**Long-endurance survey quadcopter**

**Who needs it and why**
- Builders of survey systems fit their own cameras and scanners under a bought aircraft and sell the whole.
- They need an electric quadcopter that flies long, carries real instruments and travels in an estate car.

**Flight targets**
- 1,200 mm between opposite rotors
- Payload 5 kg
- Ready to fly without payload: 7 kg
- Supply 44.4 V nominal; loaded hover on no more than 1,250 W
- At least 25 minutes with full payload, 50 minutes without
- Peak thrust at least 1.5 times the loaded weight

**Payload interface**
- Four M4 threads on 110 x 44 mm, centred under the body
- Room for an instrument 250 mm high, also during a landing
- 12 V at 2 A, a CAN pair, a serial pair and a trigger

**Use in the field**
- One person packs it and changes batteries without tools.
- Packed, no piece is longer than 850 mm on any side.
- Parts that come off cannot be refitted in the wrong place.
- The pilot can tell the nose from afar.
- Works in light rain.
- Lands level at 1.5 m/s, fully loaded, with no lasting bend.
- Control (2.4 GHz) and telemetry (900 MHz) links hold on every heading; satellite positioning is on board.

**Safety**
- All motors can be cut at the aircraft and from a distance, even if the flight computer hangs.

**Volume and maker**
- 150 a year
- Made by a metalworking and routing workshop. It has no carbon lay-up and won't get one for this product.

**Design reasoning**

**Where the kilograms go**

Packs (3.0 kg), motors (1.1), propellers (0.4) and speed controllers (0.18) take 4.7 kg of the 7 allowed. Without carbon lay-up, the rest won't fit into 2.3 kg: I estimate 8.1 kg ready to fly. Smaller packs could win back 1.1 kg, but then 478 Wh feeds about 1,100 W at 12 kg. With 85 % usable that is 22 minutes, under the 25 asked. I keep the energy and size everything for 13 kg; the excess mass stays open until the buyer answers.

Each rotor then hovers at 13 x 9.81 / 4 = 32 N. I design landings for 2 m/s, above the brief's 1.5, and the battery deck for 30 g.

**The largest rotor that fits**

Neighbouring motors stand 849 mm apart. A 30 inch propeller, 762 mm across, leaves 87 mm between discs. A 32 inch one would leave 36 mm, too little for flexing blades. A 29 inch one needs 30/29 of the power, about 1,240 W; with 24 W for the payload that breaks the 1,250 W limit by 14.

Ideal hover power is 32 N x 5.35 m/s = 171 W a rotor. At 57 % overall efficiency, four take about 1,200 W.

The motors drive directly. Hover needs about 1.0 N m at 2,150 rpm against 1.2 rated. The controllers' 23 A phase limit gives 23 x 0.0955 = 2.2 N m. At 2,900 rpm thrust rises to 32 x (2,900/2,150)² = 58 N; I use 59 N as the arm load.

**A skin that carries the arms**

The electronics need a rain cover anyway. Clamping the arms between two 360 mm discs of 2 mm laminate would cost 0.57 kg before that cover. So the cover is the frame: two halves of 0.6 mm 5052-H32, drawn with four tapering stubs and bonded at the height of the arm axes over internal seam strips. Near its end a stub is a closed tube of 22 mm radius and sees 59 N x 304 mm = 18 N m, about 20 MPa.

Phenolic ribs, 1.5 mm thick, hold the stubs' shape. An aluminium ring and four brackets stiffen the rim of the 276 mm top opening. The lid is 1 mm polycarbonate, since the satellite receiver sits under its crown and metal would blind it.

**Arms that can't be swapped**

With fixed arms the motor cups alone span 955 mm, so the arms must come off. Folding hinges would spare the connectors, but would carry 59 N x 265 mm = 15.6 N m on a pin and latch, where 0.1 mm of wear over 30 mm becomes 0.9 mm at the rotor. Instead a 35 mm pilot slides 40 mm into a socket, and a hand-turned M46 x 1.5 collar draws its flange home and takes up the play.

A swapped arm can put the wrong propeller hand on a corner. A key pin keeps each motor upright, and a second pin, at 70, 90, 110 or 160 degrees from it, admits only the right arm. The connector mates over the last 6.5 mm, after the key has aligned it.

Propeller screws fit every motor, and a propeller of the wrong hand tips the aircraft over. So each bell has two pins, 8 mm from the axis on anticlockwise motors and 13 on clockwise ones, and only the right hub has holes for them, blind from below. A wrong or upturned propeller stands 6.5 mm up, and its screws, which reach 6 mm into the bell, find no thread.

The tube is 38 x 0.8 mm 6061-T6, which bends about 0.3 mm at peak thrust. A cast A356 mount in its end carries the motor; the blown polycarbonate cup is only a fairing. Front arms are red to mark the nose.

**A landing gear that is a spring**

Stiff struts on foam would stop the aircraft within some 5 mm: 2² / (2 x 0.005) = 400 m/s², or 41 g. Two 7075-T6 bars under the belly, 16 x 8 mm, bend instead. At an estimated 10 g with sliding skids, each leg takes 319 N at about 236 mm from where the bar bears on the belly. Those 75 N m put about 470 MPa into the bar, against the 500 at which it yields. That is too close on an estimate: the load and the stress at the stud holes have to be worked out. I estimate 60 mm of travel, and the payload face stands 337 mm up, so 250 mm stays free.

The gear is alike at both ends. Red foam at the front would give it a wrong way round, so all four sleeves are grey.

**Packs above, electronics below**

Two packs of 22.2 V and 17 Ah hold 755 Wh. They lie side by side on a 2 mm phenolic deck, with their plugs behind them in reach. Beams under the deck lead their weight to the arm ribs. The power board lies on the floor, and the flight controller floats above it on four silicone balls of 0.13 N/mm: 47 g on 0.52 N/mm gives 17 Hz, well below blade passing.

Loaded hover draws 1,224 / 44.4 = 28 A. Four controllers limited to 22 A, plus 2 A for the regulators, make 90 A at most, which sets the XT90 plugs. Power and signal leads run beside the ribs and through the couplings.

Transistors on the power board switch the arm outputs. A latching tail button or the control radio's switched output trips them without the flight controller. The radios' antennas hang below the metal hull. With equal threads each would also fit the other's jack, so telemetry has TNC, 11.1 mm across, and control has SMA, 6.35 mm.

**Tooling for 150 aircraft**

The shells get press dies, and their halves widen toward the seam so that one stroke forms them. Flat frame pieces are routed or laser cut without tooling; routed inner corners are rounded for the cutter. Couplings are turned. Motor mounts and skid tees, 600 of each a year, are investment cast, then milled and drilled at their joints. Legs are rolled from tube in a single bow. Small connector carriers and the receiver bracket are sintered nylon. Motors, propellers, controllers, packs, avionics, hinge and latch are bought. Motor bells and propeller hubs are drilled for their pins in jigs.

**Building and opening it**

Floor plate, ribs, strips and brackets are bonded into the lower shell before the upper one closes it. Sockets, hinge, latch and gear follow. The electronics go in through the top opening, then the deck, packs and lid. Arms are built aside. Once the antenna leads are off, four screws free the deck. Its supply leads have 200 mm loops, so it lifts out before they are unplugged. Thumb nuts release the gear.

**Check against the brief**

- Rotor diagonal 1,200 mm: met.
- Payload 5 kg: sized for, with thrust of 1.8 times the loaded weight; to be tested in flight.
- Mass 7 kg: missed, about 8.1 kg.
- Supply 44.4 V: met by 2 x 22.2 V. Hover at 1,250 W: not shown; about 1,200 W for the rotors and 12 V x 2 A = 24 W for the payload make 1,224, before up to 10 W for the avionics, and the efficiency is estimated; to be tested.
- Endurance: about 31 minutes loaded and 65 without payload; to be tested.
- Thrust: 4 x 59 N against 128 N is 1.8 times; to be tested.
- Payload threads, supply and signals: met by four M4 on 110 x 44 mm, 12 V at 2 A, a CAN pair, a serial pair and a trigger. Height: about 270 mm left at the estimated gear travel, with the foam pressed flat; to be tested.
- Packing: met; the longest side is 762 mm, a propeller turned along its arm. Arms, lid, straps and battery plugs need no tools.
- Wrong refitting: met for the arms by the coded pins, for the propellers by the pins in the bells, for the antennas by their unlike threads, for the packs, which are alike and have keyed plugs, and for the landing gear, which is right either way round. Nose marking: red front arms against white rear ones; to be tested from afar.
- Rain: a raised lip, a foam gasket and O-rings are provided; to be tested. The motor cups are open round the motors, so the controllers and plugs in them must be sealed.
- Landing at 1.5 m/s: the bar sees about 350 MPa; to be tested. If the skids stick at 2 m/s, I estimate the floor skin close to yield; that stress has to be worked out, and the belly plate thickened if the skin gives.
- Radio on every heading: missed. I estimate 94 % clear, and a payload shades more. Satellite positioning: met, with the receiver under the lid.
- Motor stop: provided from a distance, to be tested; missed at the aircraft, where the button is reached between turning propellers.
- Volume of 150: met by the processes chosen; no piece made needs carbon lay-up.

Two weak spots remain. I estimate arm bending modes at 49 to 60 Hz, which meet blade passing in an empty hover. Balanced propellers and a notch filter don't cure that: the arms' stiffness must change until the modes clear blade passing, and a run-up test must confirm it. The small lid hinge holds the open lid, but not a hand leaning on it; the lid needs a stronger hinge or a stay.

Besides these, the landing stresses and the sealing in the motor cups, four points hold up the release. The model below still lacks the cures for both weak spots, the sealing and the first two points:

1. Move the stop button. A place has to be worked out that a hand reaches clear of the turning propellers, and a way there for its lead.
2. Fit radios with two antennas each. Their places have to be worked out so that no payload shades both; then test every heading with a payload.
3. Test the propellers' hover power and the 87 mm gap between them.
4. Ask the buyer: 8.1 kg, or 7 kg with 22 minutes loaded?

design.py (build123d, millimetres) builds the pieces and their assembly, and ends with product, the parts list, where each made piece names the folder of its shop programs. Its other words: bodies: what moves as one, the first standing still; joins: how the copies of a body hold; joints: a tree, each at 0 in the pose drawn; after: joints that move first; holds_by: the pair that keeps a setting, or hand, or load; stops: copies that meet at the end of a range; cables: drawn only; order: each copy with the way it comes from, and how far; show: about six seconds of the product at work; comes_out: pulls right out; slack: loose by nature, but captive; bends: pressed aside as the other moves; in_place: wound, tied or threaded where it sits; carries: the load of its use; yearly: how many are made in a year; spec: the ratings, loads, sizes and flows of such a product; drives: what moves each axis; tools: tool points with their payload; balances: it walks, flies, swims or balances. Part 1 of 3:

FILE: design.py
"""Long-endurance quadcopter, 1,200 mm between opposite rotors. The nose, with the red arms, points to -y."""

import functools
import math

from build123d import *


# ---- Layout. Heights in the airframe count from the arms' axes.
ROTOR_R = 600
ARM_HEIGHT = 391
ARM_BEARINGS = (225, 315, 45, 135)  # front right, front left, rear left, rear right
PROP_BEARINGS = (-23, 47, -46, 42)
PROP_HANDS = (1, -1, 1, -1)  # 1 turns anticlockwise from above
GLUE, ROUND_GLUE = 0.1, 0.15  # bond lines on flats and round seats
CUTTER_R = 1  # inside corners of the routed plates
CLEAR = {2: 2.4, 2.5: 2.9, 3: 3.4, 4: 4.5}
BROACH_HOLE, BROACH_L = {3: 4.25, 4: 6.4}, 1.5  # mounting holes and shank of PEM KF2 broaching nuts and KFE standoffs
PIN_D, PIN_HOLE_D = 2, 2.02  # bonded dowels in reamed holes clock the arms and the legs

# ---- Body shell and lid
DOME_TOP, DEPTH = 123, 52
DOME_R, SHOULDER_R, BILGE_R, BELLY_CURVE_R = 206, 52, 42, 100  # the section's four tangent arcs, from the crown down
DOME_Z = DOME_TOP - DOME_R
BODY_R = math.sqrt((DOME_R - SHOULDER_R) ** 2 - DOME_Z**2) + SHOULDER_R
BILGE_AT = BODY_R - BILGE_R
FLOOR_R = BILGE_AT - math.sqrt((BELLY_CURVE_R - BILGE_R) ** 2 - (BELLY_CURVE_R - DEPTH) ** 2)
WALL = 0.6
LID_WALL = 1
RIM_Z, RIM_EDGE_R, OPENING_R = 49, 3, 138
OPENING_FLAT = 130  # the rim widens at the hinge, so that the gasket passes inside it
COAMING_H, COAMING_W, COAMING_DRAFT, COAMING_BEND = 3, 4.5, 35, 2.5  # a raised lip round the opening: rain runs off the recessed rim outside it
LID_Z, LID_R = 50, 156.4
STUB_END, STUB_R = 322, 22
STUB = ((140, 36), (240, 33), (296, STUB_R))  # distance from the middle, radius
STUB_BENDS = (200, 60)
BLEND_R = 18
SEAM, STRIP_T, STRIP_W, STRIP_ARC, STRIP_END = 0.15, 0.6, 12, 58, 298  # a strip laps the seam from socket to socket
HINGE_Y, HINGE_W, HINGE_D, HINGE_LEAF, HINGE_PIN = -159, 26, 4.2, 1.2, 2
HINGE_Z = RIM_Z + HINGE_D / 2
HINGE_REACH, HINGE_KNUCKLE, HINGE_STOP, HINGE_BOSS, LID_SWING = 17, 10, 5, 2.7, 150
RIM_SCREWS = [(x, -145.5) for x in (-9.5, 9.5)]
RING_SCREWS = [(x, -145.5) for x in (-4, 4)]
HINGE_PLATE_R, HINGE_PLATE_FLAT = 148, 133
NOTCH_W, NOTCH_Y, NOTCH_R = 28, -152, 2
RING_Z, RING_T, RING_IN, RING_OUT, RING_BEVEL = RIM_Z + HINGE_D, 1, 134, 152.9, 0.8
GASKET_OUT, GASKET_FLAT, GASKET_W, GASKET_T = 150, 141.5, 6, 6  # soft foam, 4 kPa at a quarter of its height; squeezed 30 % at hinge and latch and 25 % between them
LATCH_POLAR, KEEPER_POLAR = 54, 46.8  # from the crown
LATCH_SCREWS, KEEPER_SCREWS, LATCH_FOOT, KEEPER_T = ((-3.5, 0), (3.5, 0)), ((-5, -3.5), (-5, 3.5)), 2, 0.8
LATCH_PIVOT, LOOP_PIVOT, HOOK_AT = (-8, 0, 4), (1, 0, 2.8), (4, 0, 1.7)  # shut, the loop pulls 2 below the lever's pivot, 21 degrees past centre
LOOP_D, LOOP_W, LATCH_SWING, LOOP_SWING = 1.6, 15.2, 90, 160

# ---- Inner frame
PLATE_T, THIN_T = 2, 1.5
FLOOR_Z = WALL - DEPTH
CROSS_R, CROSS_TOP = 107, FLOOR_Z + PLATE_T
CROSS_WAIST, CROSS_FLANK, CROSS_NOTCH = 62, 72, 22
RIB_START, RIB_SHELF, RIB_STEP, RIB_FORK, RIB_END = 66, 80, 146, 236, 300
BEAM_Y, BEAM_L, BEAM_H, BEAM_SEAT, BEAM_TAB = 52, 158, 18, 10, 6  # two beams under the deck take the packs' weight to the ribs: 30 g bends them 0.5
TAIL_BEAM_Y = 104  # a third, beside the pack inlets, takes the push and pull of their plugs to the rear ribs
BEAM_YS = (-BEAM_Y, BEAM_Y, TAIL_BEAM_Y)
RIB_TAB_AT, RIB_TAB, RAIL_TAB = 86, 18, 8
RIB_WINDOWS = (((90, -40), (116, -40), (90, -18)), ((132, -38), (132, -12), (98, -12)), ((158, 24), (158, -24), (182, 0)), ((170, 24), (194, 2), (222, 22)), ((170, -24), (222, -22), (194, -4)))
GEAR_RIB_OFF, GEAR_RIB_END, GEAR_RIB_TOP, GEAR_RIB_TIP = 5, 150, -24, -33  # a rib beside each gear stud backs the floor where the bridge's crown bears
GEAR_RIB_TAB_AT, GEAR_RIB_TAB, GEAR_RIB_PLAY = 72, 10, 0.2  # the tab has play in its slot, so that the foot beds on the belly
CLIP_AT, CLIP = 230, (10, 8, 22)
RAIL_IN, RAIL_OUT, RAIL_ARC = 111, 127, 96  # a rail ends just past its ribs, so that the deck bears over them
RAIL_R = (RAIL_IN + RAIL_OUT) / 2
DECK_R, DECK_FLAT, DECK_SCREW_ANGLE = 132, 127, 40  # each screw stands beside a rib
DECK_SLOT_W, DECK_SLOT_PITCH, DECK_LAND, DECK_CROSS_SLOT, DECK_CROSS_PITCH = 22, 32, 7, (58, 13), 18
DECK_CROSS_Y = BEAM_Y + DECK_LAND + DECK_CROSS_SLOT[1] / 2
DECK_CROSS_ROWS = (-DECK_CROSS_Y - DECK_CROSS_PITCH, -DECK_CROSS_Y, DECK_CROSS_Y)  # the tail, which carries the inlets, is left whole
DECK_SCREWS = [(sx * RAIL_R * math.cos(math.radians(DECK_SCREW_ANGLE)), sy * RAIL_R * math.sin(math.radians(DECK_SCREW_ANGLE))) for sx in (1, -1) for sy in (1, -1)]
LADDER_R, LADDER_W, LADDER_TOP_W, LADDER_RUNGS, LADDER_PITCH = 152, 36, 56, 3, 26
LADDER_BEVEL, LADDER_BEVEL_ANGLE = 1.3, 30  # the foot follows the belly's slope
RIM_RING_IN, RIM_RING_R, RIM_RING_T = 143, 156, 1
RIM_RING_Z = RIM_Z - WALL - RIM_RING_T
BELLY_R = 112
BELLY_Z = -DEPTH - THIN_T
PAYLOAD_NUTS = [(x, y) for x in (-55, 55) for y in (-22, 22)]  # payload face: 4 x M4 on 110 x 44
OUTLET_AT, SIGNAL_AT, OUTLET_D = (-14, -86), (14, -86), 12  # the payload's supply and its signals
BUTTON_BEARING, BUTTON_DIP, BUTTON_D, BUTTON_L = 14, 28, 12, 20  # on the tail, below the rotors; M12 x 0.75 bush
VENT_AT, VENT_D = (0, 86), 3  # drains the floor and lets the barometer breathe
ANTENNA_X, ANTENNA_Y, ANTENNA_SPLAY, ANTENNA_TILT, ANTENNA_KNUCKLE = 30, 84, 30, 25, 20  # the whips hang below the metal hull and lean aft, clear of the payload
CONTROL_WHIP, TELEMETRY_WHIP = 70, 90
SMA_D, SMA_PITCH, SMA_HOLE, SMA_FLATS, SMA_L, SMA_GRIP, SMA_BODY = 6.35, 25.4 / 36, 6.5, 8, 11, 5, 10  # SMA, 1/4-36
TNC_D, TNC_PITCH, TNC_HOLE, TNC_FLATS, TNC_L, TNC_GRIP = 11.11, 25.4 / 28, 11.3, 14, 15, 8  # TNC, 7/16-28: the telemetry antenna fits its own jack only

# ---- Arm coupling, along z from the socket's face
COUPLING_AT = 335
THREAD_D, THREAD_PITCH, THREAD_L = 46, 1.5, 8.5  # M46 x 1.5
PILOT_D, PILOT_L, PILOT_PLAY = 35, 40, 0.05  # 35 H7
SOCKET_L, SOCKET_BORE_L, SOCKET_SEAT_L = 45, 42, 31
SOCKET_SHOULDER = COUPLING_AT - STUB_END
SOCKET_SEAT_D, SOCKET_TAIL_D = 2 * (STUB_R - WALL - ROUND_GLUE), 37.4
SOCKET_FLANGE_D, SOCKET_FLANGE_T, SOCKET_RELIEF_D = 49, 2, 44
LOCK_AT = (SOCKET_SHOULDER - SOCKET_FLANGE_T + THREAD_L) / 2  # an O-ring 44 x 1.5 in the thread's relief brakes the collar
PLUG_FLANGE_D, PLUG_FLANGE_T, PLUG_END = 43.5, 3, 26
PLUG_BORE_D, PLUG_STEP, PILOT_BORE_D = 29.8, 7.5, 32.6
SOCKET_RECESS_D, SOCKET_RECESS, SOCKET_LEAD_IN = 40.7, (7.5, 22.5), 1  # the pilot bears on a land at each end; between them the socket is hollowed
PLUG_RECESS_D, PLUG_RECESS, PLUG_BAND = 34.1, (2, 16.5), 23.5  # the plug is thick only under its screws and its seal
SEAL_BORE, SEAL_CORD, SEAL_AT, SEAL_GROOVE_D, SEAL_GROOVE_W = 32, 1.5, 5, 32.6, 2  # O-ring 32 x 1.5
KEY_D, KEY_L, KEY_AT, KEY_SEAT_D = 2.5, 6, 27, 2.48  # two radial pins in the socket meet the pilot 14 before home; the contacts meet at 6.5
CODE_ANGLES = (70, 90, 110, 160)  # from the key pin underneath to the code pin: each arm goes in at its own corner only
KEY_NOTCH, CODE_NOTCH, NOTCH_FLARE, NOTCH_FLARE_L = (2.55, 18), (3, 15), 7, 5  # width and length
CONNECTOR_W, CONNECTOR_H, CONNECTOR_POLE, CONTACT_L, CONNECTOR_GAP = 10, 22, 6.5, 7, 0.5
MATE, SHROUD_L, SHROUD_WALL, CONNECTOR_TAIL = 30.5, 9, 1.5, 7  # the arm's contacts lie in a shroud inside the pilot
FLOAT, FLOAT_FLANGE, FLOAT_BORE_D, FLOAT_LEAD_IN = 0.8, (30, 14, 2), 26, 1.5  # the body's connector floats so far each way, and the shroud centres it
CARRIER_L, CARRIER_PLAY, CAP_D, CAP_SCREWS = 5, 0.2, 37, ((0, -15.3), (0, 15.3))
LUG_AT = PILOT_L - KEY_NOTCH[1] + KEY_NOTCH[0] / 2  # the arm's carrier is clocked by a lug at the root of the key's notch
CARRIER_AT = LUG_AT + 2
STUB_SCREW_AT, ARM_SCREW_AT, TUBE_PIN_L = 309, 355, 4
TUBE_PIN_AT = ARM_SCREW_AT
RADIAL_SCREW_ANGLES = (45, 135, 225, 315)
COLLAR_D, COLLAR_BACK, COLLAR_FRONT, COLLAR_LIP_D, COLLAR_RELIEF_D = 52, 10.7, 6, 38.8, 46.7
FLUTES, FLUTE_D, FLUTE_DEPTH, FLUTE_FROM, FLUTE_L = 24, 8, 0.8, -6.5, 10
COLLAR_EDGE, COLLAR_LEAD_IN, COLLAR_TURNS = 1.5, 0.3, 6
CHAMFER = 0.5

# ---- Arm and motor cup
TUBE_D, TUBE_WALL, TUBE_END = 38, 0.8, 550
TUBE_START = COUPLING_AT + PLUG_FLANGE_T
PLUG_SEAT_D = TUBE_D - 2 * (TUBE_WALL + ROUND_GLUE)
CUP_R, CUP_RIM_R, CUP_TOP, CUP_DEPTH, CUP_SLOPE, CUP_EDGE_R = 53, 49.5, 32, 32, 6, 6
CUP_WALL = 0.8
SLEEVE_D, SLEEVE_AT, SLEEVE_LAND, SLEEVE_NOSE, SLEEVE_MOUTH_D, SLEEVE_BLEND = 44, 513, 6, 6, 39.7, 7
SLEEVE_BORE, SLEEVE_BORE_L = TUBE_D + 2 * ROUND_GLUE, SLEEVE_LAND + SLEEVE_NOSE
CUP_PIN_AT, CUP_PIN_L = 536, 6  # through sleeve, tube and mount
SEAT_X, SEAT_Z, SEAT_T, SEAT_R, SEAT_DRAFT, SEAT_BLEND, SEAT_FACE_D = 20, -19, 0.5, 4.5, 12, 3, 12  # steadies the fairing on the mount's foot
DRAIN_AT, DRAIN_D, ACCESS_D = (-36, 0), 6, 8.5  # the motor's screws go in through the floor

# ---- Motor mount: a cast channel on a spigot in the tube
MOTOR_Z, MOUNT_T, MOUNT_WEB, MOUNT_W, MOUNT_CORNER = 13, 3, 1.8, 38.6, 6
MOUNT_ROOT, MOUNT_WALL, MOUNT_SPIGOT, MOUNT_BORE_D = TUBE_END - ROTOR_R, 2, 20, 33
MOUNT_DEEP, MOUNT_SHALLOW, MOUNT_FOOT_W = 24, 9, 12  # the webs' depth at the tube and at the far end
MOUNT_EYE_D, MOUNT_WINDOW, MOUNT_WAY_D, MOUNT_WAY_Z = 20, (20, 18), 20, -2
CAST_R = 1
SPOT_D, SPOT_DEPTH = 8.5, 0.4  # machined seats for the heads of the motor's screws
MOUNT_SHIFT = 26  # it comes down through the cup's mouth so far outboard, and slides home
ESC_L, ESC_W, ESC_H, ESC_X, ESC_PITCH, LEDGE_W = 46, 12, 26, -10, 37, 9.6
ESC_Y = (MOUNT_W + ESC_W) / 2
ESC_SCREWS = [(ESC_X + side * ESC_PITCH / 2, ESC_Y) for side in (-1, 1)]
XT30, MR30, SMALL_PLUG_L = (15.5, 5.4, 5), (13.4, 5.4, 3.5), 10  # width, height, pole pitch

# ---- Motor and propeller
MOTOR_D, MOTOR_H, BELL_FROM, BELL_RIM = 92, 30, 7, 26
MOTOR_PCD, SLOTS, POLES, SPOKES = 36, 36, 42, 6  # motor base: 4 x M4 on 36
STATOR_IN, STATOR_OUT, STACK_Z, STACK_H = 27, 41.5, 11, 8
MAGNET_IN, MAGNET_OUT, BACK_IRON = 42, 45.5, 1.6  # a steel ring behind the magnets returns their flux
BELL_IN, MAGNET_OVER = 44.3, 1  # the ring seats on a shoulder of the bell; it and the magnets overhang the stack at each end
SHAFT_D, BEARING_D, BEARING_W, BEARING_ZS = 12, 21, 5, (2, 18)  # 6801
LEAD_R, LEAD_PITCH = 34, 4
PROP_PCD, PROP_PILOT, HUB_D, HUB_T, CLAMP_D = 23, 10, 36, 8, 32  # propeller hub: 4 x M3 on 23
HAND_PIN_AT, HAND_PIN_L, HAND_PIN_UP = {1: 8, -1: 13}, 10, 6.5  # two pins in each bell, at a radius for each hand, keep the screws of a wrong propeller off their threads
# radius, leading edge across and up, trailing edge across and up, thickness
BLADE = ((8, 14, 4, -14, 4, 6.6), (20, 14, 4, -14, 3.8, 6.6), (32, 14.5, 5.5, -15, 2, 6.6), (50, 18, 9, -19, -3, 6.5), (75, 23, 10.5, -28, -9, 6), (100, 25, 10.5, -36, -11, 5.5), (130, 26, 9.5, -39, -10, 5),
         (200, 23, 7.5, -35, -5, 4.2), (280, 18, 6.5, -27, 0, 3), (369, 12.5, 5.8, -16, 2.8, 2), (381, 10, 5.6, -13, 3.2, 1.6))

# ---- Landing gear
SKID_X, SKID_L, SKID_D, SKID_WALL = 328, 708, 10, 1
FOAM_D, FOAM_L, FOAM_FROM, FOAM_BORE = 26, 212, 104, 9
TEE_Y, TEE_D, TEE_L, TEE_NECK, TEE_SPIGOT = 89, 15, 16, 16, 36
SKID_RING_AT = (TEE_L + SEAL_CORD) / 2
TEE_BORE, TEE_BOSS_D, TEE_SCREW_L = 10.2, 7, 4  # a set screw holds the skid
LEG_D, LEG_WALL = 14, 0.8
LEG_LEAN, LEG_SPLAY, LEG_BEND, LEG_R, LEG_TOP = 6, 12, 40, 310, 58
SPIGOT_D, SPIGOT_L, SPIGOT_DROP, SPIGOT_ROOT_R, SPIGOT_CHAMFER, LEG_PIN_AT = LEG_D - 2 * (LEG_WALL + ROUND_GLUE), 55, 14, 3, 1, 7
SPIGOT_BORE, SPIGOT_SOLID = 9, 15  # each spigot is drilled out to so far from its root, so that it gives with the tube; a full landing puts 10 MPa on its bond
BRIDGE_W, BRIDGE_T, BRIDGE_EDGE_R, BRIDGE_NECK, STUD_X = 16, 8, 2, 39, 85  # a spring: with the legs it takes a landing at 2 m/s and 13 kg without a set
CROWN, CROWN_FLAT, CROWN_RAMPS, CROWN_R, STUD_HOLE_D = 3, 14, (20, 15), 30, 5.5  # it rocks on a crown at each stud, so that the whole bar can bend
KNEE = (15, 10.5, 4, 9, 14)  # half-way to the leg: width, thickness, corner, drop and slope
BUFFER_D, BUFFER_T, BUFFER_SET, THUMB_NUT_H = 14, 3, 2.5, 9.2

# ---- Supply and avionics
BOARD_W, BOARD_T, BOARD_CORNER, STACK_PITCH = 90, 1.6, 6, 45  # stack: M3 on a 45 square
STACK = [(x * STACK_PITCH / 2, y * STACK_PITCH / 2) for x in (-1, 1) for y in (-1, 1)]
STANDOFF_L, SPACER_L = 4, 12
DAMPER_D, DAMPER_L, DAMPER_WALL, DAMPER_NECK, DAMPER_LIP, DAMPER_SEAT = 14, 8, 0.6, 6, 8.5, 1  # as loaded; the controller floats at 17 Hz, and 15 sideways, below every rotor order
DAMPERS = [(x, y) for x in (-32, 32) for y in (-15, 15)]
BOARD_Z = CROSS_TOP + STANDOFF_L
BOARD_TOP = BOARD_Z + BOARD_T
TRAY_BASE_Z, TRAY = BOARD_TOP + SPACER_L, (77, 55)
TRAY_Z = TRAY_BASE_Z + THIN_T + DAMPER_L
PILOT_BOX = (39, 54, 16)
XT60, XT90 = (16, 8.4, 7.2), (21, 10.4, 10.9)  # width, height, pole pitch
SOCKET_DEPTH, PLUG_L, PLUG_GRIP = 14, 14, 0.04
OUTPUT_X, OUTPUT_Y, INPUT_Y, FLIGHT_PORT_X, PAYLOAD_PORT_X = 36, 9.5, 38, -11, 12.5
PAYLOAD_PORT_Y, VH_PITCH, STOP_PORT_X, RADIO_PORT_X = -39.3, 3.96, -17, 17
OUTPUT_PINS_X, INPUT_PINS_Y = OUTPUT_X - 1.5, INPUT_Y - 10.5
PACK, PACK_X = (74, 185, 54), 41
STRAP_W, STRAP_T, STRAP_Y = 20, 1.2, 36
INLET_X, INLET_Y, INLET_PITCH, INLET_FLANGE_T, INLET_UP, INLET_DOWN = 22, 116, 30, 4, 8, 12
RADIO, RADIO_X = (24, 44, 10), 108
RADIO_PORT = Pos(0, RADIO[1] / 2 + SMA_GRIP + 2, RADIO[2] / 2) * Rot(-90, 0, 0)
GROMMETS, GROMMET_D = ((91, -38), (-91, -38), (0, -116)), 10
GNSS_D, GNSS_H, BRACKET_Z, BRACKET_T = 50, 14, 99, 1.6
DECK_CLIP_AT, LID_CLIP_POLAR, LID_CLIP_BEARING = (36, -114), 36, 160  # the receiver's lead loops between these two clips

BASE = (Align.CENTER, Align.CENTER, Align.MIN)
TOP = (Align.CENTER, Align.CENTER, Align.MAX)
CUT = Mode.SUBTRACT


def sin(angle):
    return math.sin(math.radians(angle))


def cos(angle):
    return math.cos(math.radians(angle))


def on_dome(polar):
    """A frame on the tail side of the dome: x runs down the meridian, z points out."""
    return Plane((0, DOME_R * sin(polar), DOME_Z + DOME_R * cos(polar)), x_dir=(0, cos(polar), -sin(polar)), z_dir=(0, sin(polar), cos(polar))).location


def spoke(along, radius, angle=0):
    """A frame beside the z axis, its own z pointing out."""
    return Rot(0, 0, angle) * Pos(radius, 0, along) * Rot(0, 90, 0)


def radial(along, radius):
    return [spoke(along, radius, angle) for angle in RADIAL_SCREW_ANGLES]


def bolt_circle(pcd):
    return [Rot(0, 0, 45 + 90 * k) * Pos(pcd / 2, 0, 0) for k in range(4)]


def half_section(*points):
    with BuildSketch(Plane.XZ) as section:
        Polygon(*points, align=None)
    return section.sketch


def corners(sketch, *points):
    return [sketch.vertices().sort_by_distance((x, y, 0))[0] for x, y in points]


def flattened(radius, flat):
    """A circle with a flat toward the nose."""
    with BuildSketch() as outline:
        Circle(radius)
        with Locations((0, -flat)):
            Rectangle(2 * radius, radius, align=(Align.CENTER, Align.MAX), mode=CUT)
        fillet(outline.vertices().group_by(Axis.Y)[0], radius - 100)
    return outline.sketch


def leg_axis(sx, sy):
    return Pos(sx * SKID_X, sy * TEE_Y, SKID_Z) * Rot(0, -sx * LEG_SPLAY, 0) * Rot(sy * LEG_LEAN, 0, 0) * Rot(0, 0, 90 - 90 * sx)


def leg_place(sx, sy):
    return leg_axis(sx, sy) * Pos(0, 0, TEE_NECK)


# The leg rises from its tee, bends inward and ends on a spigot of the bridge.
SKID_Z = FOAM_D / 2
LEG_REACH, LEG_CLIMB = LEG_R * (1 - cos(LEG_BEND)) + LEG_TOP * sin(LEG_BEND), LEG_R * sin(LEG_BEND) + LEG_TOP * cos(LEG_BEND)
LEG_FOOT = (ARM_HEIGHT + BELLY_Z - SPIGOT_DROP - SKID_Z + LEG_REACH * sin(LEG_SPLAY)) / (cos(LEG_LEAN) * cos(LEG_SPLAY)) - LEG_CLIMB - TEE_NECK
LEG_HEAD = Pos(-LEG_REACH, 0, LEG_FOOT + LEG_CLIMB) * Rot(0, 180 - LEG_BEND, 0)  # its upper end; z points down the tube
BRIDGE_Y = (leg_place(1, 1) * LEG_HEAD).position.Y
SPIGOT = Pos(0, -BRIDGE_Y, -ARM_HEIGHT - BELLY_Z) * leg_place(1, 1) * LEG_HEAD
SPIGOT_ROOT = math.sqrt(SPIGOT_ROOT_R**2 - (SPIGOT_ROOT_R - (LEG_D - SPIGOT_D) / 2) ** 2)
SPIGOT_SEAT = math.sqrt(SPIGOT_ROOT_R**2 - (SPIGOT_ROOT_R - ROUND_GLUE) ** 2)  # the tube stops on the root's radius
KNEE_FROM = SPIGOT.position.X - BRIDGE_NECK
LEG_PIN = Pos(0, 0, LEG_PIN_AT) * Rot(90, 0, 0)  # from either end of the leg
QUARTERS = [(sx, sy) for sx in (1, -1) for sy in (-1, 1)]
BRIDGES = [Rot(0, 0, turn) * Pos(0, BRIDGE_Y, BELLY_Z) for turn in (180, 0)]
GEAR_BOLTS = [(sx * STUD_X, sy * BRIDGE_Y) for sx, sy in QUARTERS]
GEAR_RIB_Y = BRIDGE_Y + GEAR_RIB_OFF
SKID_BORE = Rot(90 - LEG_LEAN, 0, 0)

SHELL = Rot(0, 0, 45)  # the shells are drawn with their stubs on x and y
COUPLING = Pos(COUPLING_AT, 0, 0) * Rot(0, 90, 0)
LATCH, KEEPER = on_dome(LATCH_POLAR), on_dome(KEEPER_POLAR)
LATCH_HOLES, KEEPER_HOLES = [LATCH * Pos(at) for at in LATCH_SCREWS], [KEEPER * Pos(at) for at in KEEPER_SCREWS]
BUTTON = Rot(0, 0, BUTTON_BEARING) * Pos(0, BILGE_AT, 0) * Rot(-90 - BUTTON_DIP, 0, 0) * Pos(0, 0, BILGE_R)
STUB_HOLES = [Rot(0, 0, 90 * k) * COUPLING * place for k in range(4) for place in radial(STUB_SCREW_AT - COUPLING_AT, STUB_R)]
ANTENNAS = [Pos(side * ANTENNA_X, ANTENNA_Y, 0) * Rot(0, 0, -side * ANTENNA_SPLAY) for side in (1, -1)]
ANTENNA_HOLES = [tuple(place.position)[:2] for place in ANTENNAS]
KEY_HOLES = [Rot(0, 0, 90 * k) * COUPLING * spoke(-KEY_AT, STUB_R) for k in range(4)]
LOWER_HOLES = ([(place, CLEAR[3]) for place in STUB_HOLES if place.position.Z < 0] + [(place, KEY_D + 0.05) for place in KEY_HOLES] + [(SHELL.inverse() * BUTTON, BUTTON_D + 2 * GLUE)]
               + [(SHELL.inverse() * Pos(*at, -DEPTH) * Rot(180, 0, 0), d) for at, d in [*((at, CLEAR[4]) for at in GEAR_BOLTS + PAYLOAD_NUTS), *zip(ANTENNA_HOLES, (SMA_HOLE, TNC_HOLE)),
                                                                                                *((at, OUTLET_D + 2 * GLUE) for at in (OUTLET_AT, SIGNAL_AT)), (VENT_AT, VENT_D)]])
UPPER_HOLES = ([(place, CLEAR[3]) for place in STUB_HOLES if place.position.Z > 0]
               + [(SHELL.inverse() * place, CLEAR[2]) for place in [*LATCH_HOLES, *(Pos(*at, RIM_Z) for at in RIM_SCREWS)]])


# ---------------------------------------------------------------- body shell and lid


def hull_outline(inset):
    """Half of the body's section: rim, the foot of the dome, shoulder, bilge, belly and floor."""
    top, low = RIM_Z - inset, inset - DEPTH
    k, j = (DOME_R - inset) / (DOME_R - SHOULDER_R), (BELLY_CURVE_R - inset) / (BELLY_CURVE_R - BILGE_R)
    rim = (math.sqrt((DOME_R - inset) ** 2 - (top - DOME_Z) ** 2), top)
    shoulder, waist = ((BODY_R - SHOULDER_R) * k, DOME_Z * (1 - k)), (BODY_R - inset, 0)
    bilge = (FLOOR_R + (BILGE_AT - FLOOR_R) * j, (BELLY_CURVE_R - DEPTH) * (1 - j))
    with BuildSketch() as outline:
        with BuildLine():
            RadiusArc(rim, shoulder, DOME_R - inset)
            RadiusArc(shoulder, waist, SHOULDER_R - inset)
            RadiusArc(waist, bilge, BILGE_R - inset)
            RadiusArc(bilge, (FLOOR_R, low), BELLY_CURVE_R - inset)
            Polyline((FLOOR_R, low), (0, low), (0, top), rim)
        make_face()
        fillet(corners(outline, rim), RIM_EDGE_R - inset)
    return outline.sketch


def stub_outline(inset, end):
    with BuildSketch() as outline:
        Polygon((STUB[0][0], 0), (end, 0), (end, STUB_R - inset), *[(x, r - inset) for x, r in STUB[::-1]], align=None)
        fillet(corners(outline, STUB[1]), STUB_BENDS[0] - inset)
        fillet(corners(outline, STUB[2]), STUB_BENDS[1] + inset)
    return outline.sketch


@functools.cache
def hull(inset, end):
    """The body with its four stubs as one solid, so far inside the skin."""
    with BuildPart() as stub:
        revolve(stub_outline(inset, end), Axis.X)
    with BuildPart() as coaming:
        foot = COAMING_W - inset * (1 - sin(COAMING_DRAFT)) / cos(COAMING_DRAFT)
        extrude(Pos(0, 0, RIM_Z - inset) * SHELL.inverse() * flattened(OPENING_R + foot, OPENING_FLAT + foot), COAMING_H, taper=COAMING_DRAFT)
        fillet(coaming.edges().group_by(Axis.Z)[-1], COAMING_BEND + WALL - inset)
    with BuildPart() as body:
        revolve(Plane.XZ.rotated((0, 0, 45)) * hull_outline(inset), Axis.Z)
        with PolarLocations(0, 4):
            add(stub.part)
        fillet(body.edges().filter_by(GeomType.BSPLINE), BLEND_R + inset)
        add(coaming.part)
        fillet(body.faces().filter_by(Plane.XY).sort_by(Axis.Z)[-2].inner_wires().edges(), COAMING_BEND + inset)
    return body.part


@functools.cache
def skin():
    with BuildPart() as shell:
        add(hull(0, STUB_END - GLUE))
        add(hull(WALL, STUB_END + 10), mode=CUT)
    return shell.part


def make_lower_shell():
    with BuildPart() as shell:
        add(skin())
        split(bisect_by=Plane.XY.offset(-SEAM / 2), keep=Keep.BOTTOM)  # two bonded halves
        for d in {d for _, d in LOWER_HOLES}:
            with Locations(*[place for place, size in LOWER_HOLES if size == d]):
                Cylinder(d / 2, 6 * WALL, mode=CUT)
    return shell.part


def make_upper_shell():
    with BuildPart() as shell:
        add(skin())
        split(bisect_by=Plane.XY.offset(SEAM / 2), keep=Keep.TOP)
        extrude(Pos(0, 0, RIM_Z + COAMING_H) * SHELL.inverse() * flattened(OPENING_R, OPENING_FLAT), 3 * WALL, both=True, mode=CUT)
        for d in {d for _, d in UPPER_HOLES}:
            with Locations(*[place for place, size in UPPER_HOLES if size == d]):
                Cylinder(d / 2, 6 * WALL, mode=CUT)
    return shell.part


def seam_line():
    """The middle of a seam strip, whose edges touch the skin: in along the stub on x, round the body and out along the stub on y."""
    def inside(radius):
        return math.sqrt((radius - WALL - GLUE / 2) ** 2 - (STRIP_W / 2) ** 2) - STRIP_T / 2

    root, waist, neck = (Vector(x, inside(r)) for x, r in STUB)
    body, start = BILGE_AT + inside(BILGE_R), 45 - STRIP_ARC / 2
    normal, middle = Vector(cos(start), sin(start)), body / cos(STRIP_ARC / 2) * cos(45)
    blend = root + (waist - root) * ((body - root.dot(normal)) / (waist - root).dot(normal))
    half = [waist + (neck - waist) * ((STRIP_END - waist.X) / (neck.X - waist.X)), waist, blend]
    radii = [STUB_BENDS[0], BLEND_R + 1]
    with BuildLine() as line:
        FilletPolyline(*half, (middle, middle), *[(at.Y, at.X) for at in half[::-1]], radius=[*radii, body, *radii[::-1]])
    return line.wire()


def make_seam_strip():
    path = seam_line()
    with BuildPart() as strip:
        with BuildSketch(Plane(path @ 0, x_dir=(0, 0, 1), z_dir=path % 0)):
            Rectangle(STRIP_W, STRIP_T)
        sweep(path=path)
    return strip.part


def dome(radius, foot):
    """Half of the section of a cap about the dome's centre, from that height up."""
    with BuildSketch(Plane.XZ) as cap:
        with BuildLine():
            edge = (math.sqrt(radius**2 - (foot - DOME_Z) ** 2), foot)
            RadiusArc((0, DOME_Z + radius), edge, radius)
            Polyline(edge, (0, foot), (0, DOME_Z + radius))
        make_face()
    return cap.sketch


def make_lid():
    with BuildPart() as lid:
        revolve(dome(DOME_R, LID_Z))
        revolve(dome(DOME_R - LID_WALL, LID_Z - 1), mode=CUT)
        Cylinder(LID_R, DOME_TOP + 1, align=BASE, mode=Mode.INTERSECT)
        with BuildSketch(Plane.XY.offset(LID_Z - 1)):
            with Locations((0, NOTCH_Y)):
                RectangleRounded(NOTCH_W, 12, NOTCH_R, align=(Align.CENTER, Align.MAX))
        extrude(amount=10, mode=CUT)
        with Locations(*KEEPER_HOLES):
            Cylinder(CLEAR[2] / 2, 6 * LID_WALL, mode=CUT)
    return lid.part


def make_lid_ring():
    with BuildPart() as ring:
        with BuildSketch():
            Circle(RING_OUT)
            add(flattened(RING_IN, OPENING_FLAT), mode=CUT)
            with Locations(*RING_SCREWS):
                Circle(CLEAR[2] / 2, mode=CUT)
        extrude(amount=RING_T)
        chamfer(ring.edges().group_by(Axis.Z)[-1].sort_by(SortBy.LENGTH)[-1], RING_BEVEL)
    return ring.part


def make_hinge_plate():
    """Spreads the hinge's moment: one is the nut under the rim, and one the washer on the lid's ring."""
    with BuildPart() as plate:
        with BuildSketch() as outline:
            Circle(HINGE_PLATE_R)
            split(bisect_by=Plane.XZ.offset(HINGE_PLATE_FLAT))
            fillet(outline.vertices(), 1.5)
            for places, d in ((RIM_SCREWS, 2), (RING_SCREWS, CLEAR[2])):
                with Locations(*places):
                    Circle(d / 2, mode=CUT)
        extrude(amount=PLATE_T)
    return plate.part


def make_gasket():
    with BuildPart() as gasket:
        with BuildSketch():
            add(flattened(GASKET_OUT, GASKET_FLAT))
            add(flattened(GASKET_OUT - GASKET_W, GASKET_FLAT - GASKET_W), mode=CUT)
        extrude(amount=GASKET_T)
    return gasket.part


# ---------------------------------------------------------------- inner frame


def tab_slot(tab, thick=THIN_T):
    """The slot for a tab, long enough for the tab's rounded roots."""
    with BuildSketch() as slot:
        SlotCenterToCenter(tab + 2 * CUTTER_R, thick + 2 * GLUE)
    return slot.sketch


def make_cross_plate():
    with BuildPart() as plate:
        with BuildSketch() as outline:
            Circle(CROSS_R)
            for side in (0, 180):
                Polygon((-CROSS_NOTCH, CROSS_WAIST), (CROSS_NOTCH, CROSS_WAIST), (CROSS_NOTCH + 80, CROSS_WAIST + 70), (-CROSS_NOTCH - 80, CROSS_WAIST + 70), align=None, rotation=side, mode=CUT)
                Polygon((CROSS_FLANK, -CROSS_NOTCH), (CROSS_R + 10, -CROSS_NOTCH - 16), (CROSS_R + 10, CROSS_NOTCH + 16), (CROSS_FLANK, CROSS_NOTCH), align=None, rotation=side, mode=CUT)
            fillet(outline.vertices(), 5)
            RectangleRounded(STACK_PITCH - 12, 2 * CROSS_WAIST - 24, 8, mode=CUT)
            with PolarLocations(RIB_TAB_AT, 4, 45):
                add(tab_slot(RIB_TAB), mode=CUT)
            with GridLocations(2 * GEAR_RIB_TAB_AT, 2 * GEAR_RIB_Y, 2, 2):
                add(tab_slot(GEAR_RIB_TAB, THIN_T + GEAR_RIB_PLAY), mode=CUT)
            for places, d in ((GEAR_BOLTS, CLEAR[4]), (PAYLOAD_NUTS, BROACH_HOLE[4]), (STACK, BROACH_HOLE[3])):
                with Locations(*places):
                    Circle(d / 2, mode=CUT)
        extrude(amount=PLATE_T)
    return plate.part


def make_belly_plate():
    with BuildPart() as plate:
        with BuildSketch():
            Circle(BELLY_R)
            RectangleRounded(80, 56, 10, mode=CUT)
            with GridLocations(176, 0, 2, 1):
                RectangleRounded(32, 56, 12, mode=CUT)
            for places, d in ((GEAR_BOLTS + PAYLOAD_NUTS, CLEAR[4]), ([ANTENNA_HOLES[0], VENT_AT], SMA_HOLE), ([ANTENNA_HOLES[1]], TNC_HOLE), ((OUTLET_AT, SIGNAL_AT), OUTLET_D + 4)):
                with Locations(*places):
                    Circle(d / 2, mode=CUT)
        extrude(amount=THIN_T)
    return plate.part


def make_arm_rib():
    """Stands on the cross plate, carries a deck beam on its shelf, fills the stub from top to bottom and forks over the socket's tail."""
    inset, foot, top = WALL + GLUE, CROSS_R + 1.5, RIM_RING_Z - GLUE
    with BuildPart() as rib:
        with BuildSketch() as outline:
            add(hull_outline(inset))
            add(stub := stub_outline(inset, STUB_END))
            add(mirror(stub, Plane.XZ, mode=Mode.PRIVATE))
            fillet([v for v in outline.vertices() if 150 < v.X < 185 and 30 < abs(v.Y) < 37], BLEND_R + inset)
            Polygon((-1, -60), (foot, -60), (foot, CROSS_TOP), (RIB_START, CROSS_TOP), (RIB_START, -BEAM_SEAT), (RIB_SHELF, -BEAM_SEAT), (RIB_SHELF + 4, 0), (RAIL_IN - 3, 0), (RAIL_IN - 3, -PLATE_T),
                    (RIB_STEP, -PLATE_T), (RIB_STEP, top), (BODY_R, top), (BODY_R, 60), (-1, 60), align=None, mode=CUT)
            with Locations((RIB_END, 0)):
                Rectangle(60, 60, align=(Align.MIN, Align.CENTER), mode=CUT)
            with Locations((RIB_FORK, 0)):
                RectangleRounded(100, SOCKET_TAIL_D + 2 * GLUE, 16, align=(Align.MIN, Align.CENTER), mode=CUT)
            with Locations((RIB_TAB_AT, CROSS_TOP)):
                Rectangle(RIB_TAB, 2 * (PLATE_T - GLUE))
            with Locations((RAIL_R, -PLATE_T)):
                Rectangle(RAIL_TAB, 2 * (PLATE_T - GLUE))
            roots = [(RIB_TAB_AT + s * RIB_TAB / 2, CROSS_TOP) for s in (-1, 1)] + [(RAIL_R + s * RAIL_TAB / 2, -PLATE_T) for s in (-1, 1)]
            fillet(corners(outline, *roots, (foot, CROSS_TOP), (RAIL_IN - 3, -PLATE_T)), CUTTER_R + GLUE)
            fillet(corners(outline, (RIB_STEP, -PLATE_T), (RIB_SHELF, -BEAM_SEAT)), 2)
            for window in RIB_WINDOWS:
                with BuildSketch(mode=CUT) as opening:
                    Polygon(*window, align=None)
                    fillet(opening.vertices(), 3)
        extrude(amount=THIN_T)
    return rib.part


def make_gear_rib():
    """Stands on the cross plate and runs from an arm rib out along the belly, under the arm's leads; water passes at the plate's edge."""
    far, belly = GEAR_RIB_Y + THIN_T / 2, BELLY_CURVE_R - WALL - GLUE
    start, step = far + (THIN_T / 2 + GLUE) / cos(45), math.sqrt((CROSS_R + 2) ** 2 - GEAR_RIB_Y**2)
    foot = [(x, BELLY_CURVE_R - DEPTH - math.sqrt(belly**2 - (math.hypot(x, far) - FLOOR_R) ** 2)) for x in (step, (step + GEAR_RIB_END) / 2, GEAR_RIB_END)]
    with BuildPart() as rib:
        with BuildSketch() as outline:
            with BuildLine():
                ThreePointArc(*foot)
                Polyline(foot[2], (GEAR_RIB_END, GEAR_RIB_TIP), (STUD_X, GEAR_RIB_TOP), (start, GEAR_RIB_TOP), (start, CROSS_TOP), (step, CROSS_TOP), foot[0])
            make_face()
            with Locations((GEAR_RIB_TAB_AT, CROSS_TOP)):
                Rectangle(GEAR_RIB_TAB, 2 * (PLATE_T - GLUE))
            roots = [(GEAR_RIB_TAB_AT + s * GEAR_RIB_TAB / 2, CROSS_TOP) for s in (-1, 1)]
            fillet(corners(outline, *roots, (step, CROSS_TOP)), CUTTER_R + GLUE)
        extrude(amount=THIN_T)
    return rib.part


def make_deck_beam():
    """Bonded under the deck, with its tab in it; under the packs, its notches straddle two ribs at 45 degrees and bear on their shelves."""
    notch = THIN_T * math.sqrt(2) + PLATE_T + 2 * (CUTTER_R + GLUE)
    with BuildPart() as beam:
        with BuildSketch() as outline:
            half = [(BEAM_TAB / 2, PLATE_T - GLUE), (BEAM_TAB / 2, 0), (BEAM_L / 2, 0), (BEAM_L / 2, -BEAM_SEAT / 2), (BEAM_Y + notch / 2, -BEAM_H), (BEAM_Y + notch / 2, -BEAM_SEAT),
                    (BEAM_Y - notch / 2, -BEAM_SEAT), (BEAM_Y - notch / 2, -BEAM_H)]
            Polygon(*half[::-1], *[(-x, y) for x, y in half], align=None)
            fillet(corners(outline, *[(side * x, y) for side in (-1, 1) for x, y in (half[1], half[5], half[6])]), CUTTER_R + GLUE)
        extrude(amount=PLATE_T)
    return beam.part


def make_ladder_bracket():
    """Props the rim between two stubs."""
    top, belly = RIM_RING_Z, BELLY_CURVE_R - WALL - GLUE
    foot = [(x, BELLY_CURVE_R - DEPTH - math.sqrt(belly**2 - (math.hypot(LADDER_R + THIN_T - LADDER_BEVEL, x) - FLOOR_R) ** 2)) for x in (-LADDER_W / 2, 0, LADDER_W / 2)]
    with BuildPart() as bracket:
        with BuildSketch() as outline:
            with BuildLine():
                ThreePointArc(*foot)
                Polyline(foot[2], (LADDER_W / 2, top - 14), (LADDER_TOP_W / 2, top - 4), (LADDER_TOP_W / 2, top), (-LADDER_TOP_W / 2, top), (-LADDER_TOP_W / 2, top - 4), (-LADDER_W / 2, top - 14), foot[0])
            make_face()
            fillet(corners(outline, (LADDER_W / 2, top - 14), (-LADDER_W / 2, top - 14)), 8)
            with Locations((0, (top + foot[0][1]) / 2)):
                with GridLocations(0, LADDER_PITCH, 1, LADDER_RUNGS):
                    RectangleRounded(LADDER_W - 12, LADDER_PITCH - 6, 3, mode=CUT)
        extrude(amount=THIN_T)
        top_face = bracket.faces().sort_by(Axis.Z)[-1]
        chamfer(top_face.edges().sort_by(Axis.Y)[0], LADDER_BEVEL * math.tan(math.radians(LADDER_BEVEL_ANGLE)), LADDER_BEVEL, reference=top_face)
    return bracket.part


def make_rim_ring():
    """Backs the rim, which closes the arms' bending round the opening and carries the hinge."""
    with BuildPart() as ring:
        with BuildSketch():
            Circle(RIM_RING_R)
            add(flattened(RIM_RING_IN, HINGE_PLATE_FLAT), mode=CUT)
            with Locations(*RIM_SCREWS):
                Circle(CLEAR[2] / 2, mode=CUT)
        extrude(amount=RIM_RING_T)
    return ring.part


def make_deck_rail():
    with BuildPart() as rail:
        with BuildSketch() as outline:
            Circle(RAIL_OUT)
            Circle(RAIL_IN, mode=CUT)
            Polygon((0, 0), *[(2 * RAIL_OUT * cos(a), 2 * RAIL_OUT * sin(a)) for a in (-RAIL_ARC / 2, 0, RAIL_ARC / 2)], align=None, mode=Mode.INTERSECT)
            fillet(outline.vertices().filter_by(lambda v: abs(v.Y) > 1), 3)
            with PolarLocations(RAIL_R, 2, -45, 180):
                add(tab_slot(RAIL_TAB), mode=CUT)
            with Locations(*DECK_SCREWS[:2]):
                Circle(BROACH_HOLE[3] / 2, mode=CUT)
        extrude(amount=PLATE_T)
    return rail.part


def make_deck():
    strap_x = PACK_X + (PACK[0] + STRAP_T) / 2
    with BuildPart() as deck:
        with BuildSketch():
            add(flattened(DECK_R, DECK_FLAT))
            with GridLocations(2 * PACK_X, 0, 2, 1):
                with GridLocations(DECK_SLOT_PITCH, 0, 2, 1):
                    SlotOverall(2 * (BEAM_Y - DECK_LAND), DECK_SLOT_W, rotation=90, mode=CUT)
                with Locations(*[(0, y) for y in DECK_CROSS_ROWS]):
                    SlotOverall(*DECK_CROSS_SLOT, mode=CUT)
            with GridLocations(2 * RADIO_X, 0, 2, 1):
                SlotOverall(RADIO[1] - 10, RADIO[0] - 12, rotation=90, mode=CUT)
            with Locations(*[(0, y) for y in BEAM_YS]):
                add(tab_slot(BEAM_TAB, PLATE_T), mode=CUT)
            with GridLocations(0, 2 * STRAP_Y, 1, 2):
                RectangleRounded(11, STRAP_W + 4, 2, mode=CUT)
            with GridLocations(2 * strap_x, 2 * STRAP_Y, 2, 2):
                SlotOverall(STRAP_W + 6, 4, rotation=90, mode=CUT)
            with Locations((-INLET_X, INLET_Y), (INLET_X, INLET_Y)):
                RectangleRounded(XT90[0] + 2.4, XT90[1] + 2.4, 1.5, mode=CUT)
                with GridLocations(INLET_PITCH, 0, 2, 1):
                    Circle(CLEAR[2.5] / 2, mode=CUT)
            with Locations(*GROMMETS):
                Circle(GROMMET_D / 2, mode=CUT)
            with Locations(*DECK_SCREWS):
                Circle(CLEAR[3] / 2, mode=CUT)
        extrude(amount=PLATE_T)
    return deck.part


# ---------------------------------------------------------------- arm coupling


def make_arm_socket():
    bore, seat, tail, thread = PILOT_D / 2, SOCKET_SEAT_D / 2, SOCKET_TAIL_D / 2, THREAD_D / 2
    flange, recess, (near, far) = SOCKET_FLANGE_T - SOCKET_SHOULDER, SOCKET_RECESS_D / 2, SOCKET_RECESS
    with BuildPart() as socket:
        revolve(half_section(
            (bore + CHAMFER, 0), (bore, -3 * CHAMFER), (bore, -near), (recess, -near), (recess, -far), (bore + SOCKET_LEAD_IN, -far), (bore, -far - SOCKET_LEAD_IN),
            (bore, -SOCKET_BORE_L), (FLOAT_BORE_D / 2, -SOCKET_BORE_L), (FLOAT_BORE_D / 2, CHAMFER - SOCKET_L), (FLOAT_BORE_D / 2 + CHAMFER, -SOCKET_L),
            (tail - CHAMFER, -SOCKET_L), (tail, CHAMFER - SOCKET_L), (tail, tail - seat - SOCKET_SEAT_L), (seat, -SOCKET_SEAT_L), (seat, -SOCKET_SHOULDER),
            (SOCKET_FLANGE_D / 2, -SOCKET_SHOULDER), (SOCKET_FLANGE_D / 2, flange), (SOCKET_RELIEF_D / 2, flange), (SOCKET_RELIEF_D / 2, -THREAD_L), (thread, -THREAD_L), (thread, -1), (thread - 1, 0)))
        with Locations(*radial(STUB_SCREW_AT - COUPLING_AT, seat)):
            Hole(3 / 2, 5)
        with Locations(*[spoke(-KEY_AT, seat, angle) for angle in (0, *CODE_ANGLES)]):
            Hole(KEY_SEAT_D / 2, 5)
        with Locations(*[(*at, -SOCKET_L) for at in CAP_SCREWS]):
            Cylinder(2 / 2, SOCKET_L - SOCKET_BORE_L, align=BASE, mode=CUT)
    return socket.part


def pilot_notch(width, length):
    """A flared notch; x runs from the pilot's tip toward the flange."""
    with BuildSketch() as notch:
        SlotOverall(2 * length, width)
        Polygon((-1, -NOTCH_FLARE / 2), (0, -NOTCH_FLARE / 2), (NOTCH_FLARE_L, -width / 2), (NOTCH_FLARE_L, width / 2), (0, NOTCH_FLARE / 2), (-1, NOTCH_FLARE / 2), align=None)
    return notch.sketch

def make_arm_plug(code_angle):
    pilot, seat, groove = (PILOT_D - PILOT_PLAY) / 2, PLUG_SEAT_D / 2, SEAL_GROOVE_D / 2
    near, far, bore, recess = SEAL_GROOVE_W / 2 - SEAL_AT, -SEAL_GROOVE_W / 2 - SEAL_AT, PLUG_BORE_D / 2, PLUG_RECESS_D / 2
    with BuildPart() as plug:
        revolve(half_section(
            (PILOT_BORE_D / 2, -PILOT_L), (pilot - CHAMFER, -PILOT_L), (pilot, 3 * CHAMFER - PILOT_L), (pilot, far), (groove, far), (groove, near), (pilot, near), (pilot, 0),
            (PLUG_FLANGE_D / 2, 0), (PLUG_FLANGE_D / 2, PLUG_FLANGE_T), (seat, PLUG_FLANGE_T), (seat, PLUG_END - CHAMFER), (seat - CHAMFER, PLUG_END),
            (recess, PLUG_END), (recess, PLUG_BAND), (bore + CHAMFER, PLUG_BAND), (bore, PLUG_BAND - CHAMFER), (bore, PLUG_RECESS[1]), (recess, PLUG_RECESS[1]), (recess, PLUG_RECESS[0]), (bore, PLUG_RECESS[0]),
            (bore, -PLUG_STEP), (PILOT_BORE_D / 2, (PLUG_BORE_D - PILOT_BORE_D) / 2 - PLUG_STEP)))
        with Locations(*radial(ARM_SCREW_AT - COUPLING_AT, seat)):
            Hole(3 / 2, 5)
        with Locations(spoke(TUBE_PIN_AT - COUPLING_AT, seat)):
            Hole(PIN_HOLE_D / 2, 5)
        for angle, size in ((0, KEY_NOTCH), (code_angle, CODE_NOTCH)):
            extrude(spoke(-PILOT_L, PILOT_D / 2, angle) * Rot(0, 0, 180) * pilot_notch(*size), -3, mode=CUT)
    return plug.part


def make_collar():
    outside, thread, relief, lip = COLLAR_D / 2, THREAD_D / 2, COLLAR_RELIEF_D / 2, COLLAR_LIP_D / 2
    with BuildPart() as collar:
        revolve(half_section(
            (relief + COLLAR_LEAD_IN, -COLLAR_BACK), (outside - CHAMFER, -COLLAR_BACK), (outside, CHAMFER - COLLAR_BACK), (outside, COLLAR_FRONT - COLLAR_EDGE), (outside - COLLAR_EDGE, COLLAR_FRONT),
            (lip + CHAMFER, COLLAR_FRONT), (lip, COLLAR_FRONT - CHAMFER), (lip, PLUG_FLANGE_T), (relief, PLUG_FLANGE_T), (relief, 0), (thread, 0),
            (thread, -THREAD_L), (relief, thread - relief - THREAD_L), (relief, COLLAR_LEAD_IN - COLLAR_BACK)))
        with BuildSketch(Plane.XY.offset(FLUTE_FROM)):
            with PolarLocations(outside + FLUTE_D / 2 - FLUTE_DEPTH, FLUTES):
                Circle(FLUTE_D / 2)
        extrude(amount=FLUTE_L, mode=CUT)
    return collar.part


def make_plug_carrier():
    """Holds the arm's connector in the pilot; its face toward the body is at z = 0."""
    with BuildPart() as carrier:
        Cylinder((PILOT_BORE_D - CARRIER_PLAY) / 2, CARRIER_L, align=BASE)
        chamfer(carrier.edges().sort_by(Axis.Z)[-1], CHAMFER)
        with Locations(spoke(CARRIER_AT - LUG_AT, PILOT_D / 2 - 0.3)):
            Cylinder((KEY_NOTCH[0] - CARRIER_PLAY) / 2, 3, align=TOP)
        with BuildSketch():
            RectangleRounded(CONNECTOR_H + CARRIER_PLAY, CONNECTOR_W + CARRIER_PLAY, 2)
        extrude(amount=CARRIER_L, mode=CUT)
    return carrier.part


def make_socket_cap():
    """Screwed on behind the socket, it shuts the flange of the body's connector in, free to float."""
    with BuildPart() as cap:
        Cylinder(CAP_D / 2, CARRIER_L, align=TOP)
        chamfer(cap.edges().sort_by(Axis.Z)[0], CHAMFER)
        for (length, width), corner, depth in ((FLOAT_FLANGE[:2], 3, FLOAT_FLANGE[2] + CARRIER_PLAY), ((CONNECTOR_H, CONNECTOR_W), 2, CARRIER_L)):
            with BuildSketch():
                RectangleRounded(length + 2 * FLOAT, width + 2 * FLOAT, corner + FLOAT)
            extrude(amount=-depth, mode=CUT)
        with Locations(*CAP_SCREWS):
            Hole(CLEAR[2] / 2, CARRIER_L)
    return cap.part


# ---------------------------------------------------------------- arm


def make_arm_tube():
    with BuildPart() as tube:
        with BuildSketch():
            Circle(TUBE_D / 2)
            Circle(TUBE_D / 2 - TUBE_WALL, mode=CUT)
        extrude(amount=TUBE_END - TUBE_START)
        with Locations(*radial(ARM_SCREW_AT - TUBE_START, TUBE_D / 2)):
            Hole(CLEAR[3] / 2, 3)
        with Locations(*[spoke(at - TUBE_START, TUBE_D / 2) for at in (TUBE_PIN_AT, CUP_PIN_AT)]):
            Hole(PIN_HOLE_D / 2, 3)
    return tube.part


def cup_body(inset, top, mouth):
    """A barrel whose floor rises away from the body, with the sleeve for the tube and a seat, so far inside the skin."""
    low, nose = -CUP_DEPTH - 8, SLEEVE_AT + SLEEVE_LAND - ROTOR_R
    with BuildPart() as cup:
        with BuildSketch(Plane.XZ):
            with BuildLine():
                for z, end in ((CUP_TOP, top), (low, low)):
                    TangentArc((CUP_R - inset, 0), (CUP_R - inset - (CUP_R - CUP_RIM_R) * (end / z) ** 2, end), tangent=(0, z))
                Polyline((CUP_RIM_R - inset, low), (0, low), (0, top), (CUP_R - inset - (CUP_R - CUP_RIM_R) * (top / CUP_TOP) ** 2, top))
            make_face()
        revolve()
        split(bisect_by=Plane((0, 0, -CUP_DEPTH), z_dir=(-sin(CUP_SLOPE), 0, cos(CUP_SLOPE))).offset(inset))
        fillet(cup.faces().sort_by(Axis.Z)[0].edges(), CUP_EDGE_R - inset)
        with BuildSketch():
            lip = SLEEVE_MOUTH_D / 2 - inset
            Polygon((mouth, 0), (0, 0), (0, SLEEVE_D / 2 - inset), (nose + SLEEVE_NOSE, SLEEVE_D / 2 - inset), (nose, lip), (mouth, lip), align=None)
        revolve(axis=Axis.X)
        fillet([e for e in cup.edges().filter_by(GeomType.BSPLINE) if e.bounding_box().max.X < -40 and e.bounding_box().min.Z > -SLEEVE_D / 2 - 1], SLEEVE_BLEND + inset)
        with BuildPart(mode=Mode.PRIVATE) as seat:
            radius = SEAT_R + 0.8 * inset
            Cone(radius + 20 * math.tan(math.radians(SEAT_DRAFT)), radius, 20, align=TOP)
            fillet(seat.edges().sort_by(Axis.Z)[-1], 1 + inset)
        with Locations((SEAT_X, 0, SEAT_Z - SEAT_T + inset)):
            add(seat.part, mode=CUT)
        fillet([e for e in cup.edges(Select.NEW) if e.center().Z < SEAT_Z - SEAT_T - 1], SEAT_BLEND - inset)
    return cup.part


def make_motor_cup():
    mouth = SLEEVE_AT - ROTOR_R
    with BuildPart() as cup:
        add(cup_body(0, CUP_TOP, mouth - 1))
        add(cup_body(CUP_WALL, CUP_TOP + 1, mouth - 2), mode=CUT)
        split(bisect_by=Plane.YZ.offset(mouth))
        with Locations(Pos(mouth, 0, 0) * Rot(0, 90, 0)):
            Cylinder(SLEEVE_BORE / 2, SLEEVE_BORE_L, align=BASE, mode=CUT)
        with Locations((SEAT_X, 0, SEAT_Z)):
            Cylinder(SEAT_FACE_D / 2, CUP_WALL, align=BASE, mode=CUT)
        with Locations((0, 0, -CUP_DEPTH)):
            with Locations(DRAIN_AT):
                Cylinder(DRAIN_D / 2, 14, mode=CUT)
            with PolarLocations(MOTOR_PCD / 2, 4, 45):
                Cylinder(ACCESS_D / 2, 14, mode=CUT)
        with Locations((CUP_PIN_AT - ROTOR_R, 0, -SLEEVE_D / 2)):
            Cylinder(PIN_D / 2 + GLUE, 8, mode=CUT)
    return cup.part


def mount_blank(stock):
    """About the motor's axis, with so much stock on the motor's seat, the spigot and its shoulder."""
    half, inside, under = MOUNT_W / 2, MOUNT_ROOT + MOUNT_WALL, MOTOR_Z - MOUNT_T
    with BuildPart() as mount:
        with BuildSketch(Plane.XY.offset(MOTOR_Z)) as plan:
            Polygon((MOUNT_ROOT, -half), (half, -half), (half, half), (MOUNT_ROOT, half), align=None)
            fillet(plan.vertices(), MOUNT_CORNER)
        extrude(amount=-MOUNT_DEEP)
        with BuildSketch(Plane.XY.offset(under)) as room:
            Polygon((inside, MOUNT_WEB - half), (half - MOUNT_WEB, MOUNT_WEB - half), (half - MOUNT_WEB, half - MOUNT_WEB), (inside, half - MOUNT_WEB), align=None)
            fillet(room.vertices(), MOUNT_CORNER - MOUNT_WEB)
        extrude(amount=-MOUNT_DEEP, mode=CUT)
        fillet(mount.faces().filter_by(Plane.XY).sort_by(Axis.Z)[-2].edges(), CAST_R)
        with BuildSketch(Plane.XZ):
            Polygon((inside + MOUNT_CORNER, MOTOR_Z - MOUNT_DEEP), (half, MOTOR_Z - MOUNT_DEEP), (half, MOTOR_Z - MOUNT_SHALLOW), (half - MOUNT_CORNER, MOTOR_Z - MOUNT_SHALLOW), align=None)
        extrude(amount=half, both=True, mode=CUT)
        with Locations((half - MOUNT_WEB / 2, 0, SEAT_Z + GLUE)):
            Box(MOUNT_WEB, MOUNT_FOOT_W, under - SEAT_Z, align=BASE)
        with BuildSketch(Plane.XY.offset(under)) as ledge:
            with Locations((ESC_X, half)):
                Rectangle(ESC_L - 1, LEDGE_W, align=(Align.CENTER, Align.MIN))
            fillet(ledge.vertices().group_by(Axis.Y)[-1], 4)
        extrude(amount=MOUNT_T)
        if stock:
            extrude(mount.faces().sort_by(Axis.Z)[-1].split(Plane.YZ.offset(inside + MOUNT_CORNER)), stock)
        with BuildSketch():
            tip, seat, bore = MOUNT_ROOT - MOUNT_SPIGOT, PLUG_SEAT_D / 2 + stock, MOUNT_BORE_D / 2
            Polygon((tip, bore), (MOUNT_ROOT, bore), (MOUNT_ROOT, 0), (inside, 0), (inside, half), (MOUNT_ROOT - stock, half), (MOUNT_ROOT - stock, seat), (tip, seat), align=None)
        revolve(axis=Axis.X)
        with Locations(Pos(MOUNT_ROOT, 0, 0) * Rot(0, 90, 0)):
            Cylinder(bore, MOUNT_SPIGOT, align=TOP, mode=CUT)
            with Locations((-MOUNT_WAY_Z, 0, 0)):
                Cylinder(MOUNT_WAY_D / 2, MOUNT_WALL, align=BASE, mode=CUT)
        with BuildSketch(Plane.XY.offset(under)):
            Circle(MOUNT_EYE_D / 2)
            with Locations(((inside - MOTOR_PCD / 2) / 2, 0)):
                RectangleRounded(*MOUNT_WINDOW, 5)
        extrude(amount=MOUNT_T + stock, mode=CUT)
    return mount.part


def make_motor_mount():
    with BuildPart() as mount:
        add(mount_blank(0))
        chamfer(mount.faces().sort_by(Axis.X)[0].outer_wire().edges(), CHAMFER)
        with Locations((0, 0, MOTOR_Z)):
            with PolarLocations(MOTOR_PCD / 2, 4, 45):
                Hole(CLEAR[4] / 2, MOUNT_T)
            with Locations(*ESC_SCREWS):
                Hole(CLEAR[3] / 2, MOUNT_T)
        with Locations((0, 0, MOTOR_Z - MOUNT_T + SPOT_DEPTH)):
            with PolarLocations(MOTOR_PCD / 2, 4, 45):
                Cylinder(SPOT_D / 2, SPOT_DEPTH + CAST_R, align=TOP, mode=CUT)
        with Locations((CUP_PIN_AT - ROTOR_R, 0, -PLUG_SEAT_D / 2)):
            Cylinder(PIN_HOLE_D / 2, 6, mode=CUT)
    return mount.part


def make_clamp_plate():
    with BuildPart() as plate:
        with BuildSketch():
            Circle(CLAMP_D / 2)
            Circle(2, mode=CUT)
            with PolarLocations(PROP_PCD / 2, 4, 45):
                Circle(CLEAR[3] / 2, mode=CUT)
        extrude(amount=PLATE_T)
    return plate.part


# ---------------------------------------------------------------- landing gear


def bridge_top():
    """The upper edge of half the bar, seen from the nose."""
    inner, outer = STUD_X - CROWN_FLAT / 2, STUD_X + CROWN_FLAT / 2
    with BuildLine() as top:
        FilletPolyline((0, -CROWN), (inner - CROWN_RAMPS[0], -CROWN), (inner, 0), (outer, 0), (outer + CROWN_RAMPS[1], -CROWN), (KNEE_FROM, -CROWN), radius=CROWN_R)
    return top.wire()
